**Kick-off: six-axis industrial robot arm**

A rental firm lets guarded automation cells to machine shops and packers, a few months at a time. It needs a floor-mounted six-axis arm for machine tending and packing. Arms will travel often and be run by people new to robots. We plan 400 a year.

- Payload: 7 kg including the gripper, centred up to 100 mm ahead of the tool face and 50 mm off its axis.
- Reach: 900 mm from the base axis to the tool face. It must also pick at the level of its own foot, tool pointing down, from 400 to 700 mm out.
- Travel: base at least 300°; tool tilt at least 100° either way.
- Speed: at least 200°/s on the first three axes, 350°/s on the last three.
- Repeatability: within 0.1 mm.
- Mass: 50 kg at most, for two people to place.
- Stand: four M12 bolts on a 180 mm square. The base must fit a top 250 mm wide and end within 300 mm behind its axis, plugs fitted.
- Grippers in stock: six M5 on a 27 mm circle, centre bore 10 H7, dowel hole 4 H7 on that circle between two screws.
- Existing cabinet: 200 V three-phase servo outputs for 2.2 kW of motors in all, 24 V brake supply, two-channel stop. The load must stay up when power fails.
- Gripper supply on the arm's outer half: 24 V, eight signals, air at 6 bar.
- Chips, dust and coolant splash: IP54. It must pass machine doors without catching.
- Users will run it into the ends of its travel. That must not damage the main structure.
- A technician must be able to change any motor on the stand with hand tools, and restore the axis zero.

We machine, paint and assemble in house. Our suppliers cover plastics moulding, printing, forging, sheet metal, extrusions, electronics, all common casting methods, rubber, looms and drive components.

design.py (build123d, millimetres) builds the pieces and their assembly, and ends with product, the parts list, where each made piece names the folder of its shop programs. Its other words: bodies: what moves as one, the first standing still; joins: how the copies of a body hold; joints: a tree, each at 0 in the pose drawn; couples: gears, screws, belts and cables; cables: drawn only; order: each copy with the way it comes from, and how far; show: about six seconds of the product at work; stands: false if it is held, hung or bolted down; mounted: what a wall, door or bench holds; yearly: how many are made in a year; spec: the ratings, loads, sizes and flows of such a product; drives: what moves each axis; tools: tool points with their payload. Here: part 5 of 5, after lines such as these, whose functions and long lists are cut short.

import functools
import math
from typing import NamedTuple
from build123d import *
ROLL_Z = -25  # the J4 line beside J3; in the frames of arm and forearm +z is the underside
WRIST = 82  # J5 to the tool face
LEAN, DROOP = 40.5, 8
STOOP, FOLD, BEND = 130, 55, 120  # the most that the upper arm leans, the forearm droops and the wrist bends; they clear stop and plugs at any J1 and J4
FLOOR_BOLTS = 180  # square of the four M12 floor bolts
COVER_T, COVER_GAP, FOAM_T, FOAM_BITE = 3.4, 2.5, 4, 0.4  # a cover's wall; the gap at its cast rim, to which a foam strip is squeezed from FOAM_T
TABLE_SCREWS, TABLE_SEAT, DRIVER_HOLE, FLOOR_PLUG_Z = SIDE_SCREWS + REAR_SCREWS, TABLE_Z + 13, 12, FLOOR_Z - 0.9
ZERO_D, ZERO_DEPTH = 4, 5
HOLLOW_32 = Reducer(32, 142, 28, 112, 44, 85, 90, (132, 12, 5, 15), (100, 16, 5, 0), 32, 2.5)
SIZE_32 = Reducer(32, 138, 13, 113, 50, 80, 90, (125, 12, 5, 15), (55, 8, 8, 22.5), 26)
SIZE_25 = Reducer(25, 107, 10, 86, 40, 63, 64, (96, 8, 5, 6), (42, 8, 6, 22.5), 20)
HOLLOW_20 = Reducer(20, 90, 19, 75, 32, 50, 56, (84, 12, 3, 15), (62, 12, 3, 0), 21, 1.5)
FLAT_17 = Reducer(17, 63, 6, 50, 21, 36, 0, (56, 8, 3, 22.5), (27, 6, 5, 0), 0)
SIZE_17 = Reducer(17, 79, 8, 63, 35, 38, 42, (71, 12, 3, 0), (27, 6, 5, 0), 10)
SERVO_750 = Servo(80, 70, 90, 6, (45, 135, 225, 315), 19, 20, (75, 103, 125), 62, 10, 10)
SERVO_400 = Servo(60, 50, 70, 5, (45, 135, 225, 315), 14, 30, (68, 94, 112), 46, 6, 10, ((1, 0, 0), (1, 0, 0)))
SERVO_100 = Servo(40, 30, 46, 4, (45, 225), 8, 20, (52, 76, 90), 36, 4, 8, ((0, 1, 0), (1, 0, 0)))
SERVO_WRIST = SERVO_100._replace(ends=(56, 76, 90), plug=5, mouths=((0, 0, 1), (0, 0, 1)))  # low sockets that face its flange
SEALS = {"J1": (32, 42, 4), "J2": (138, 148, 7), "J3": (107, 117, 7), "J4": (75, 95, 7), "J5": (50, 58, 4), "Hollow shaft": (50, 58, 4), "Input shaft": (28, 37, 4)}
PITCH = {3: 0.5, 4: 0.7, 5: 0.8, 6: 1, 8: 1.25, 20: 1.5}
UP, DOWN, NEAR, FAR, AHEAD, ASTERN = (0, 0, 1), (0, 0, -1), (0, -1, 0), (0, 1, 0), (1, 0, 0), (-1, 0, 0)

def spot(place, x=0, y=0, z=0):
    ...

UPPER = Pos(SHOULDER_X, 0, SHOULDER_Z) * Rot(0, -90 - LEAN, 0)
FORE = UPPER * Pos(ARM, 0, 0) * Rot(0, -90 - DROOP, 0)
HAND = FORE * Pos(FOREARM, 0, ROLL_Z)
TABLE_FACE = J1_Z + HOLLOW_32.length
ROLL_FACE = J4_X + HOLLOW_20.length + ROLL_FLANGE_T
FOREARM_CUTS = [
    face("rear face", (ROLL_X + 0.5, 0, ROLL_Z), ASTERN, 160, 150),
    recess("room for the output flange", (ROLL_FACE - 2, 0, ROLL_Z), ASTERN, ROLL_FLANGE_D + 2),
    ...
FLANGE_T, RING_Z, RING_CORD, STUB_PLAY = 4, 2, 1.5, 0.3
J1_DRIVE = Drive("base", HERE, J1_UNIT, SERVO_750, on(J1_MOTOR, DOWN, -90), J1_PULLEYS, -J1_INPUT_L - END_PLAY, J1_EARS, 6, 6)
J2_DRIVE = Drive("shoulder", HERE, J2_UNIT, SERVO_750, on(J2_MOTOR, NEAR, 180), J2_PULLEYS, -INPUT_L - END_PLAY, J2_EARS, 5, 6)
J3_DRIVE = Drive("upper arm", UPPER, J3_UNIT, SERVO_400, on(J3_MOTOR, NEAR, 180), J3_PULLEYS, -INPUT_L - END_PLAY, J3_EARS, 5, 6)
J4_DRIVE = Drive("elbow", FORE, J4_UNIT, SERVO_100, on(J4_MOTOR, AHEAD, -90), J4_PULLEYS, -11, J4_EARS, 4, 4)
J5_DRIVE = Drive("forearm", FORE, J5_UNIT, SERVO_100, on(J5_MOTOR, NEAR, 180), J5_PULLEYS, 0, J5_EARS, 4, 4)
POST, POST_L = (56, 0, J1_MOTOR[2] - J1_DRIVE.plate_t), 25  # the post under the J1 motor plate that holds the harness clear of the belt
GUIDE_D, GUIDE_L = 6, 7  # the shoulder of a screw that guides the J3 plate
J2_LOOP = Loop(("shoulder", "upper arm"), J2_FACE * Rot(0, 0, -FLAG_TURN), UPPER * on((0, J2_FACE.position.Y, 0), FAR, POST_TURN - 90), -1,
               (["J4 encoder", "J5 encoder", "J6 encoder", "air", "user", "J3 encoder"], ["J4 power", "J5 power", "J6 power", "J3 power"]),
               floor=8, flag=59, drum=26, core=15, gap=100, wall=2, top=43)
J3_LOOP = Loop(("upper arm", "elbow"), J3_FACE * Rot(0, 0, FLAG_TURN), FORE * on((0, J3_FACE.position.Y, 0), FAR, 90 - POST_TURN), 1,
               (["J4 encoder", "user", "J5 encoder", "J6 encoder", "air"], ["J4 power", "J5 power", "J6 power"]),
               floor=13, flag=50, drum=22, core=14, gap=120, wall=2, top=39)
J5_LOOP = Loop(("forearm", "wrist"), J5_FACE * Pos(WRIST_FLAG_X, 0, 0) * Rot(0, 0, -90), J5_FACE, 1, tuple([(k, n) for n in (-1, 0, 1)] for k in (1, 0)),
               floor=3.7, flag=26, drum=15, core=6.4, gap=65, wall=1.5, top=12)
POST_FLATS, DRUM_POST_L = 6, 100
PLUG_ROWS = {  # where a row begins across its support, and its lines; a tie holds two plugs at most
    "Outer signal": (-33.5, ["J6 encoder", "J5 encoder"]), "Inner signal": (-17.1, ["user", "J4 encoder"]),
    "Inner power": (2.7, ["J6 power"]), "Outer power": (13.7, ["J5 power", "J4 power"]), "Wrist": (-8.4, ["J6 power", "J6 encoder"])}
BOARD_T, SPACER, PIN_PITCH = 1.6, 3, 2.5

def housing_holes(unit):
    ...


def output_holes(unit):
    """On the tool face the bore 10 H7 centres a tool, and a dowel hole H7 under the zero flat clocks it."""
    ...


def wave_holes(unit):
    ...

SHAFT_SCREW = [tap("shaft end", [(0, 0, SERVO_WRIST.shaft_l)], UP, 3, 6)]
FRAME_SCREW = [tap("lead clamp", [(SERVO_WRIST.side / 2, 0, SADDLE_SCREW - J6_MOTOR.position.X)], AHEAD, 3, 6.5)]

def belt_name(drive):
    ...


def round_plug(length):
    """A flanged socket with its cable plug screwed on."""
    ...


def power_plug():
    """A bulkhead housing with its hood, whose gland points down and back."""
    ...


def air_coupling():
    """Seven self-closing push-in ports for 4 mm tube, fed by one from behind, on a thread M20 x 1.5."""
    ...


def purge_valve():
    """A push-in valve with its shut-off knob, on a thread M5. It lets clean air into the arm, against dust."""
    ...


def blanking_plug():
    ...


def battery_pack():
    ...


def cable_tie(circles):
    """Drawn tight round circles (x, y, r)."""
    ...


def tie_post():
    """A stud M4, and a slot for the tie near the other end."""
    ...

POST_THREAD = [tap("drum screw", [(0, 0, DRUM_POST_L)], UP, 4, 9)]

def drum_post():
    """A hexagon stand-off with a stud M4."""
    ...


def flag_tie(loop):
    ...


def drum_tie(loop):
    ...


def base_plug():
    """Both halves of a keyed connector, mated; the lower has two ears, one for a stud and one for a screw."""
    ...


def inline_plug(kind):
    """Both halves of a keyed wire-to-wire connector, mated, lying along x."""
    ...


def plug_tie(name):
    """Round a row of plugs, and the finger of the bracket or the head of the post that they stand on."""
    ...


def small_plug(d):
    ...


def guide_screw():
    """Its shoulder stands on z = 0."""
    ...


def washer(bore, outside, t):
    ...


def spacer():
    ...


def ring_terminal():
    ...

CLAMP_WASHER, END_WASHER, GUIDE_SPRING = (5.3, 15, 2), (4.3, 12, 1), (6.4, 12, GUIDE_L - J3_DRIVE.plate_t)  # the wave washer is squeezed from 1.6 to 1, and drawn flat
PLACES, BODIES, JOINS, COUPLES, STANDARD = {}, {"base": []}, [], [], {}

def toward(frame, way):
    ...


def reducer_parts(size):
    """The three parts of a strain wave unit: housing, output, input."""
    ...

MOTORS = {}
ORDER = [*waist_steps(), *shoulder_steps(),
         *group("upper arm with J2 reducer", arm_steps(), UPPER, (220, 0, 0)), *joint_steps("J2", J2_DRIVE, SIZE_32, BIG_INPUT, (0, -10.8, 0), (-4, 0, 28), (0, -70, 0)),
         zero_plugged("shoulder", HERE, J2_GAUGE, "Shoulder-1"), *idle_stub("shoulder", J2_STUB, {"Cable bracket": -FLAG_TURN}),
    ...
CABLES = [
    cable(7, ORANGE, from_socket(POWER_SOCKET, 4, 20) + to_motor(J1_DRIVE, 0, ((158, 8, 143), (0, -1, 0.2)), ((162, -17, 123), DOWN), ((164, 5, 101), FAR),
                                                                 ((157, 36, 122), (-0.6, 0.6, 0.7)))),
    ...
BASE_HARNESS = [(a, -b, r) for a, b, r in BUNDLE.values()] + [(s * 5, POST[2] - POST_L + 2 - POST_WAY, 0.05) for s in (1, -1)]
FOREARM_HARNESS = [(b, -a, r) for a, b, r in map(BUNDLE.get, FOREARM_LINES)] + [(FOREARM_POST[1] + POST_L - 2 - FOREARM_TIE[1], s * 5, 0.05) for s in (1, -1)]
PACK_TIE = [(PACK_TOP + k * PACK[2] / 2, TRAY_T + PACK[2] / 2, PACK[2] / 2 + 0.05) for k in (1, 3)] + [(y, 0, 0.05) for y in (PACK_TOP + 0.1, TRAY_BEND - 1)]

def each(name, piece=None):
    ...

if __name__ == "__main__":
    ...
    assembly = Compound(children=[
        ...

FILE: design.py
        *[place * piece for place, piece in each("Dowel 4")],  # Dowel 4
        *[place * piece for place, piece in each("Hub side screw")],  # Hub side screw
        *[place * piece for place, piece in each("Pulley screw M3x16")],  # Pulley screw M3x16
        *[place * piece for place, piece in each("Pulley screw M4x12")],  # Pulley screw M4x12
        *[place * piece for place, piece in each("Stub screw")],  # Stub screw
        *[place * piece for place, piece in each("Output screw M6")],  # Output screw M6
        *[place * piece for place, piece in each("J4 reducer screw")],  # J4 reducer screw
        *[place * piece for place, piece in each("J4 output screw")],  # J4 output screw
        *[place * piece for place, piece in each("Motor screw M4")],  # Motor screw M4
        *[place * piece for place, piece in each("Washer M4")],  # Washer M4
        *[place * piece for place, piece in each("Motor plate screw M4")],  # Motor plate screw M4
        *[place * piece for place, piece in each("Cap screw")],  # Cap screw
        *[place * piece for place, piece in each("Clamp screw")],  # Clamp screw
        *[place * piece for place, piece in each("End screw")],  # End screw
        *[place * piece for place, piece in each("Wrist lead screw")],  # Wrist lead screw
        *[place * piece for place, piece in each("Wrist guide screw")],  # Wrist guide screw
        *[place * piece for place, piece in each("Drum screw")],  # Drum screw
        *[place * piece for place, piece in each("Fork side screw")],  # Fork side screw
        *[place * piece for place, piece in each("Output screw M4")],  # Output screw M4
        *[place * piece for place, piece in each("Reducer screw M3")],  # Reducer screw M3
        *[place * piece for place, piece in each("J5 output screw")],  # J5 output screw
        *[place * piece for place, piece in each("Wrist stub screw")],  # Wrist stub screw
        *[place * piece for place, piece in each("Adapter screw")],  # Adapter screw
        *[place * piece for place, piece in each("Retaining screw")],  # Retaining screw
        *[place * piece for place, piece in each("Collar screw")],  # Collar screw
        *[place * piece for place, piece in each("Board screw")],  # Board screw
        *[place * piece for place, piece in each("Tray screw")],  # Tray screw
        *[place * piece for place, piece in each("Socket screw M4")],  # Socket screw M4
        *[place * piece for place, piece in each("Socket screw M3")],  # Socket screw M3
        *[place * piece for place, piece in each("Rear cover screw M4x16")],  # Rear cover screw M4x16
        *[place * piece for place, piece in each("Rear cover screw M4x50")],  # Rear cover screw M4x50
        *[place * piece for place, piece in each("Bottom plate screw")],  # Bottom plate screw
        *[place * piece for place, piece in each("Shoulder cover screw")],  # Shoulder cover screw
        *[place * piece for place, piece in each("Elbow cover screw")],  # Elbow cover screw
        *[place * piece for place, piece in each("Cover screw M3x6")],  # Cover screw M3x6
        *[place * piece for place, piece in each("Cover screw M3x12")],  # Cover screw M3x12
        *[place * piece for place, piece in each("Power plug", power_plug())],  # Power plug
        *[place * piece for place, piece in each("Encoder plug", round_plug(70))],  # Encoder plug
        *[place * piece for place, piece in each("Hybrid plug", round_plug(70))],  # Hybrid plug
        *[place * piece for place, piece in each("User plug", round_plug(62))],  # User plug
        *[place * piece for place, piece in each("Air coupling", air_coupling())],  # Air coupling
        *[place * piece for place, piece in each("Purge valve", purge_valve())],  # Purge valve
        *[place * piece for place, piece in each("Blanking plug", blanking_plug())],  # Blanking plug
        *[place * piece for place, piece in each("Battery pack", battery_pack())],  # Battery pack
        *[place * piece for place, piece in each("Battery tie", cable_tie(PACK_TIE))],  # Battery tie
        *[place * piece for place, piece in each("Harness tie", flag_tie(J2_LOOP))],  # Harness tie
        *[place * piece for place, piece in each("Shoulder drum tie", drum_tie(J2_LOOP))],  # Shoulder drum tie
        *[place * piece for place, piece in each("Elbow loop tie", flag_tie(J3_LOOP))],  # Elbow loop tie
        *[place * piece for place, piece in each("Elbow drum tie", drum_tie(J3_LOOP))],  # Elbow drum tie
        *[place * piece for place, piece in each("Drum post", drum_post())],  # Drum post
        *[place * piece for place, piece in each("Base tie", cable_tie(BASE_HARNESS))],  # Base tie
        *[place * piece for place, piece in each("Tie post", tie_post())],  # Tie post
        *[place * piece for place, piece in each("Forearm tie", cable_tie(FOREARM_HARNESS))],  # Forearm tie
        *[place * piece for place, piece in each("Power joint plug", base_plug())],  # Power joint plug
        *[place * piece for place, piece in each("Signal joint plug", base_plug())],  # Signal joint plug
        *[place * piece for place, piece in each("Power line plug", inline_plug("power"))],  # Power line plug
        *[place * piece for place, piece in each("Encoder line plug", inline_plug("encoder"))],  # Encoder line plug
        *[place * piece for place, piece in each("User line plug", inline_plug("user"))],  # User line plug
        *[place * piece for place, piece in each("Outer power tie", plug_tie("Outer power"))],  # Outer power tie
        *[place * piece for place, piece in each("Inner power tie", plug_tie("Inner power"))],  # Inner power tie
        *[place * piece for place, piece in each("Inner signal tie", plug_tie("Inner signal"))],  # Inner signal tie
        *[place * piece for place, piece in each("Outer signal tie", plug_tie("Outer signal"))],  # Outer signal tie
        *[place * piece for place, piece in each("Wrist tie", plug_tie("Wrist"))],  # Wrist tie
        *[place * piece for place, piece in each("Wrist guide tie", flag_tie(J5_LOOP))],  # Wrist guide tie
        *[place * piece for place, piece in each("Wrist lead tie", drum_tie(J5_LOOP))],  # Wrist lead tie
        *[place * piece for place, piece in each("Zero plug", small_plug(ZERO_D))],  # Zero plug
        *[place * piece for place, piece in each("Floor plug", small_plug(DRIVER_HOLE))],  # Floor plug
        *[place * piece for place, piece in each("Guide screw", guide_screw())],  # Guide screw
        *[place * piece for place, piece in each("Guide spring washer", washer(*GUIDE_SPRING))],  # Guide spring washer
        *[place * piece for place, piece in each("Clamp washer", washer(*CLAMP_WASHER))],  # Clamp washer
        *[place * piece for place, piece in each("End washer", washer(*END_WASHER))],  # End washer
        *[place * piece for place, piece in each("Board spacer", spacer())],  # Board spacer
        *[place * piece for place, piece in each("Earth terminal", ring_terminal())],  # Earth terminal
    ])


def threads(cuts):
    return [{"male": False, "d": cut.d, "pitch": PITCH[cut.d], "from": list(p), "to": list(Vector(p) - Vector(cut.out) * cut.depth)} for cut in cuts if cut.kind == "tap"
            for p in cut.points]


def male(d, length):
    return [{"male": True, "d": d, "pitch": PITCH[d], "from": [0, 0, 0], "to": [0, 0, -length]}]


def made(material, finish, *names):
    return {name: {"folder": name.lower().replace(" ", "_"), "material": material, "finish": finish} for name in names}


def bought(name, material, finish, grams, **more):
    return {"bought": name, "material": material, "finish": finish, "grams": grams, **more}


def reducer_pieces(size, unit, name, grams):
    return {part: bought(name, "alloy steel 42CrMo4", "chrome" if unit is SIZE_17 else "steel", g, threads=threads(holes(unit)))
            for part, holes, g in zip(reducer_parts(size), (housing_holes, output_holes, wave_holes), grams)}


def motor_pieces(size, servo, name, grams):
    name = f"AC servo motor 200 V {name}, {'shortened ' * (servo is not SERVO_400)}keyed shaft {servo.shaft} x {servo.shaft_l}, with 24 V brake and absolute encoder"
    parts = (("stator", "electrical steel M400-50A", "black paint"), ("rotor", "steel C45", "steel"), ("brake", "steel C45", "dark grey paint"),
             ("encoder", "PA6-GF30", "black plastic"), *[("seal", "rubber FKM", "black rubber")] * (servo is SERVO_WRIST))
    pieces = {f"Motor {part} {size}": bought(name, material, finish, g) for (part, material, finish), g in zip(parts, grams)}
    for part, holes in (("rotor", SHAFT_SCREW), ("stator", FRAME_SCREW)):
        pieces[f"Motor {part} {size}"]["threads"] = threads(holes * (servo is SERVO_WRIST))
    return pieces


def hinge(name, on_body, moves, at, axis, limits=None):
    return {"name": name, "type": "hinge", "on": on_body, "moves": moves, "at": list(at), "axis": list(axis), **({"range": limits} if limits else {})}


BLUE = "#2a5cf0 paint"
BELT_DRIVES = {"J1": J1_DRIVE, "J2": J2_DRIVE, "J3": J3_DRIVE, "J4": J4_DRIVE, "J5": J5_DRIVE}
ROLL_AXIS = toward(FORE, AHEAD)
# The ranges are the controller's; only J1 has a stop. Torques stay within what the reducer bears, and what the motor gives at 70% efficiency
# through ratios of 99, 120, 113, 82, 80 and 50.
AXES = [  # name, link, moves, point, axis, range from the pose as drawn, rated and peak N m, degrees a second
    ("J1", "base", "shoulder", (0, 0, TABLE_FACE), UP, [-170, 170], 140, 330, 200),  # held to this for its stop's sake
    ("J2", "shoulder", "upper arm", spot(UPPER), NEAR, [-100 - LEAN, STOOP - LEAN], 175, 430, 240),
    ("J3", "upper arm", "elbow", spot(FORE), NEAR, [-190 - DROOP, FOLD - DROOP], 85, 200, 300),
    ("J4", "elbow", "forearm", spot(FORE, ROLL_FACE, 0, ROLL_Z), ROLL_AXIS, [-170, 170], 17, 50, 400),
    ("J5", "forearm", "wrist", spot(HAND), NEAR, [-BEND, BEND], 17, 35, 400),
    ("J6", "wrist", "flange", spot(HAND, WRIST), ROLL_AXIS, [-360, 360], 10, 30, 600),
]

product = {
    "name": "Six-axis industrial robot arm, 7 kg, 900 mm reach",
    "yearly": 400,
    "pieces": {
        # The castings are solution treated and aged to T6 before they are machined; that step has no word here
        **made("aluminium A356", BLUE, "Pedestal", "Rear cover", "Shoulder", "Shoulder drive cover", "Shoulder cable cover", "Upper arm", "Hub side", "Fork side",
               "Elbow cover",
               "Elbow housing", "Elbow cap", "Forearm", "Forearm drive cover", "Forearm cable cover", "Wrist body"),
        **made("aluminium A356", "aluminium", "Turntable"),
        **made("aluminium 6061-T6", "aluminium", "J1 input housing", "J2 input housing", "J3 input housing", "J6 adapter", "J1 cable tube", "J4 cable tube",
               "J1 reducer pulley", "J1 motor pulley",
               "J2 reducer pulley", "J2 motor pulley", "J3 reducer pulley", "J3 motor pulley", "J4 reducer pulley", "J4 motor pulley", "J5 reducer pulley", "J5 motor pulley"),
        **made("steel C45", "blackened steel", "Hollow input shaft", "Input shaft", "Arm stub", "Wrist stub", "J4 output flange", "Stop pin"),
        **made("mild steel S235", "zinc steel", *[f"{joint} motor plate" for joint in BELT_DRIVES]),
        **made("steel DC01", "zinc steel", "Bottom plate", "Cable bracket", "Elbow bracket", "Elbow loop bracket", "Battery tray"),
        **made("PA12", "white plastic", "Shoulder drum", "Elbow drum", "Wrist lead guide", "Wrist lead clamp"),
        **made("rubber NBR", "black rubber", "Stop buffer", "Rear gasket", "Elbow gasket", "Forearm drive gasket", "Forearm cable gasket"),
        **made("FR4", "green plastic", "Battery board"),
        **reducer_pieces("32", SIZE_32, "strain wave reducer, size 32, 100:1, with crossed roller bearing", (2240, 610, 300)),
        **reducer_pieces("25", SIZE_25, "strain wave reducer, size 25, 100:1, with crossed roller bearing", (1000, 330, 170)),
        **reducer_pieces("32 hat", HOLLOW_32, "strain wave reducer, hat type, size 32, 80:1, hollow, with crossed roller bearing", (1350, 1450, 300)),
        **reducer_pieces("20 hat", HOLLOW_20, "strain wave reducer, hat type, size 20, 50:1, sealed, hollow input shaft, with crossed roller bearing", (600, 550, 250)),
        **reducer_pieces("17 flat", FLAT_17, "strain wave reducer, size 17 flat, 80:1, input shaft, with crossed roller bearing", (190, 70, 55)),
        **reducer_pieces("17", SIZE_17, "strain wave reducer, size 17, 50:1, with crossed roller bearing, output with blind threads, bore 10 H7 and dowel hole 4 H7", (500, 115, 90)),
        **motor_pieces("750 W", SERVO_750, "750 W 2.4 N m", (1600, 600, 550, 150)), **motor_pieces("400 W", SERVO_400, "400 W 1.3 N m", (880, 320, 320, 80)),
        **motor_pieces("100 W", SERVO_100, "100 W 0.32 N m", (380, 100, 140, 30)),
        **motor_pieces("100 W wrist", SERVO_WRIST, "100 W 0.32 N m, FKM oil seal, low sockets, M3 in shaft end and frame", (380, 100, 140, 30, 1)),
        **{f"{joint} belt": bought(belt_name(drive), "rubber CR", "black rubber", round(drive.span * drive.pulleys[0].pitch / 35))
           for joint, drive in BELT_DRIVES.items()},
        **{f"Bearing {number} {ring_name} ring": bought(f"ball bearing {number}-2RS", "bearing steel 100Cr6", "steel", grams)
           for number, grams in ((6805, 11), (6807, 15), (6809, 20), (6810, 26)) for ring_name in ("inner", "outer")},
        **{f"{joint} seal": bought(f"radial lip seal {d} x {outside} x {w}", "rubber FKM" if joint == "J1" or "shaft" in joint else "rubber NBR", "black rubber", d // 8)
           for joint, (d, outside, w) in SEALS.items()},
        **{f"Sealing cap {d}": bought(f"sealing cap {d} x 4", "rubber NBR", "black rubber", d // 8) for d in (SIZE_32.bore, SIZE_25.bore, SIZE_17.bore)},
        **{f"Shoulder {side} foam": bought(f"self-adhesive closed-cell foam strip 3 x {FOAM_T}, blue", "foam", "#2a5cf0 plastic", 2) for side in ("drive", "cable")},
        "Seam sealant": bought("silicone sealant, formed in place", "silicone", "#2a5cf0 plastic", 3),
        "Felt strip": bought("self-adhesive felt strip 3 x 1.5, black", "felt", "black rubber", 1),
        **{f"O-ring {unit.pilot - 3}": {"bought": f"ORING {unit.pilot - 3}x{RING_CORD}"} for unit in (SIZE_32, SIZE_25)},
        **{name: {"bought": size, **({"finish": "blackened steel"} if "screw" in name and name != "Collar screw" else {})} for name, size in STANDARD.items()},
        "Power plug": bought("heavy-duty connector size 6B, 24 poles and earth, 250 V 10 A, housing and hood", "aluminium A380", "black paint", 320),
        "Encoder plug": bought("circular connector, 35 poles 50 V 3 A, flanged socket with cable plug", "PA6-GF30", "black plastic", 45),
        "Hybrid plug": bought("circular connector, 12 poles 50 V 3 A and one 4 mm air line, flanged socket with cable plug", "PA6-GF30", "black plastic", 45),
        "User plug": bought("circular connector, 12 poles 50 V 3 A, flanged socket with short cable plug", "PA6-GF30", "black plastic", 40),
        "Air coupling": bought("bulkhead air manifold, one inlet and seven self-closing outlets for 4 mm tube, M20 x 1.5", "PBT-GF30", "black plastic", 18,
                               threads=male(20, 9)),
        "Purge valve": bought("push-in purge valve for 6 mm air tube, M5", "PBT-GF30", "black plastic", 5, threads=male(5, 4)),
        "Blanking plug": bought("blanking plug 42 mm", "TPE", "#2a5cf0 plastic", 5),
        "Battery pack": bought("battery pack of two ER14505 primary cells, 3.6 V 4.8 Ah, with lead", "PVC", "blue plastic", 42),
        **{name: bought("cable tie 3.6 x 150", "PA6", "white plastic", 1, flexible=True)
           for name in ("Battery tie", "Harness tie", "Base tie", "Forearm tie", "Shoulder drum tie", "Elbow loop tie", "Elbow drum tie", "Wrist guide tie", "Wrist lead tie",
                        *[f"{row} tie" for row in PLUG_ROWS])},
        "Drum post": bought(f"hexagon stand-off M4 x {DRUM_POST_L}, {POST_FLATS} across flats, male and female", "mild steel S235", "zinc steel", 24,
                            threads=male(4, 6) + threads(POST_THREAD)),
        "Tie post": bought(f"cable tie stand-off 10 x {POST_L}, stud M4", "PA6", "white plastic", 2, threads=male(4, 6)),
        "Power joint plug": bought("panel connector, 42 poles 250 V 8.5 A at 3 mm pitch, keyed and latched, both halves", "PA6", "black plastic", 25),
        "Signal joint plug": bought("panel connector, 48 poles 50 V 3 A at 2.5 mm pitch, keyed and latched, both halves", "PA6", "white plastic", 20),
        "Power line plug": bought("wire-to-wire connector, 2 x 4 poles 250 V 5 A at 3 mm pitch, coded and latched, both halves", "PA6", "black plastic", 3),
        "Encoder line plug": bought("wire-to-wire connector, 2 x 4 poles 50 V 3 A at 2 mm pitch, coded and latched, both halves", "PA6", "white plastic", 2),
        "User line plug": bought("wire-to-wire connector, 3 x 4 poles 50 V 3 A at 2 mm pitch, keyed and latched, both halves", "PA6", "white plastic", 2),
        "Zero plug": bought("blanking plug 4 mm", "TPE", "black plastic", 0.2),
        "Floor plug": bought(f"blanking plug {DRIVER_HOLE} mm", "TPE", "#2a5cf0 plastic", 0.8),
        "Guide screw": bought(f"socket shoulder screw {GUIDE_D} x {GUIDE_L}, M5", "alloy steel 42CrMo4", "blackened steel", 6, threads=male(5, 9.5)),
        "Guide spring washer": bought("wave spring washer DIN 137 B6, 1.6 high when free", "spring steel", "blackened steel", 0.3),
        "Clamp washer": bought("thick washer DIN 7349, 5.3 x 15 x 2", "mild steel S235", "zinc steel", 2.4),
        "End washer": bought("large washer ISO 7093, 4.3 x 12 x 1", "mild steel S235", "zinc steel", 0.8),
        "Board spacer": bought(f"spacer 6 x 3.2 x {SPACER}", "PA6", "white plastic", 0.1),
        "Earth terminal": bought("ring terminal M4, 1.5 mm2", "copper", "tin", 1),
    },
    "bodies": BODIES,
    "joins": JOINS,
    "joints": [hinge(*axis[:6]) for axis in AXES]
              + [hinge(f"{name} input", link, f"{name} input", at, axis) for name, link, _, at, axis, *_ in AXES]
              + [hinge(f"{name} motor", link, f"{name} motor", spot(BELT_DRIVES[name].frame * BELT_DRIVES[name].servo_at), axis)
                 for name, link, _, _, axis, *_ in AXES if name in BELT_DRIVES],
    "couples": COUPLES,
    "drives": [{"joint": name, "by": MOTORS[name], "rated": rated, "peak": peak, "speed": speed, "brake": True} for name, *_, rated, peak, speed in AXES],
    "tools": [{"on": "Flexspline 17-1", "at": list(spot(HAND, WRIST)), "payload_kg": 7}],
    "cables": CABLES,  # the blue one is the air tube
    "order": ORDER,
    "show": [
        {"move": {"J1": -70, "J2": -10, "J3": -15, "J5": 50}, "seconds": 1.2},
        {"move": {"J2": 15, "J3": -5, "J5": 30, "J6": 90}, "seconds": 0.8},
        {"move": {"J1": 20, "J2": -35, "J3": -25, "J4": 120, "J5": -60, "J6": -90}, "seconds": 1.4},
        {"move": {"J1": 110, "J2": 15, "J3": -5, "J4": 0, "J5": 30, "J6": 270}, "seconds": 1.4},
        {"move": {"J1": 0, "J2": 0, "J3": 0, "J4": 0, "J5": 0, "J6": 0}, "seconds": 1.4},
    ],
    "stands": False,  # bolted to a rigid stand, inside a guard whose door switch is in the stop circuit: the joints do pinch
    "mounted": ["Pedestal-1"],
    "spec": {"grams": 44000, "volts": 200, "watts": 2200, "mates": [["Flexspline 17-1", "PCD 27"], ["Pedestal-1", f"holes {FLOOR_BOLTS}"]]},
}
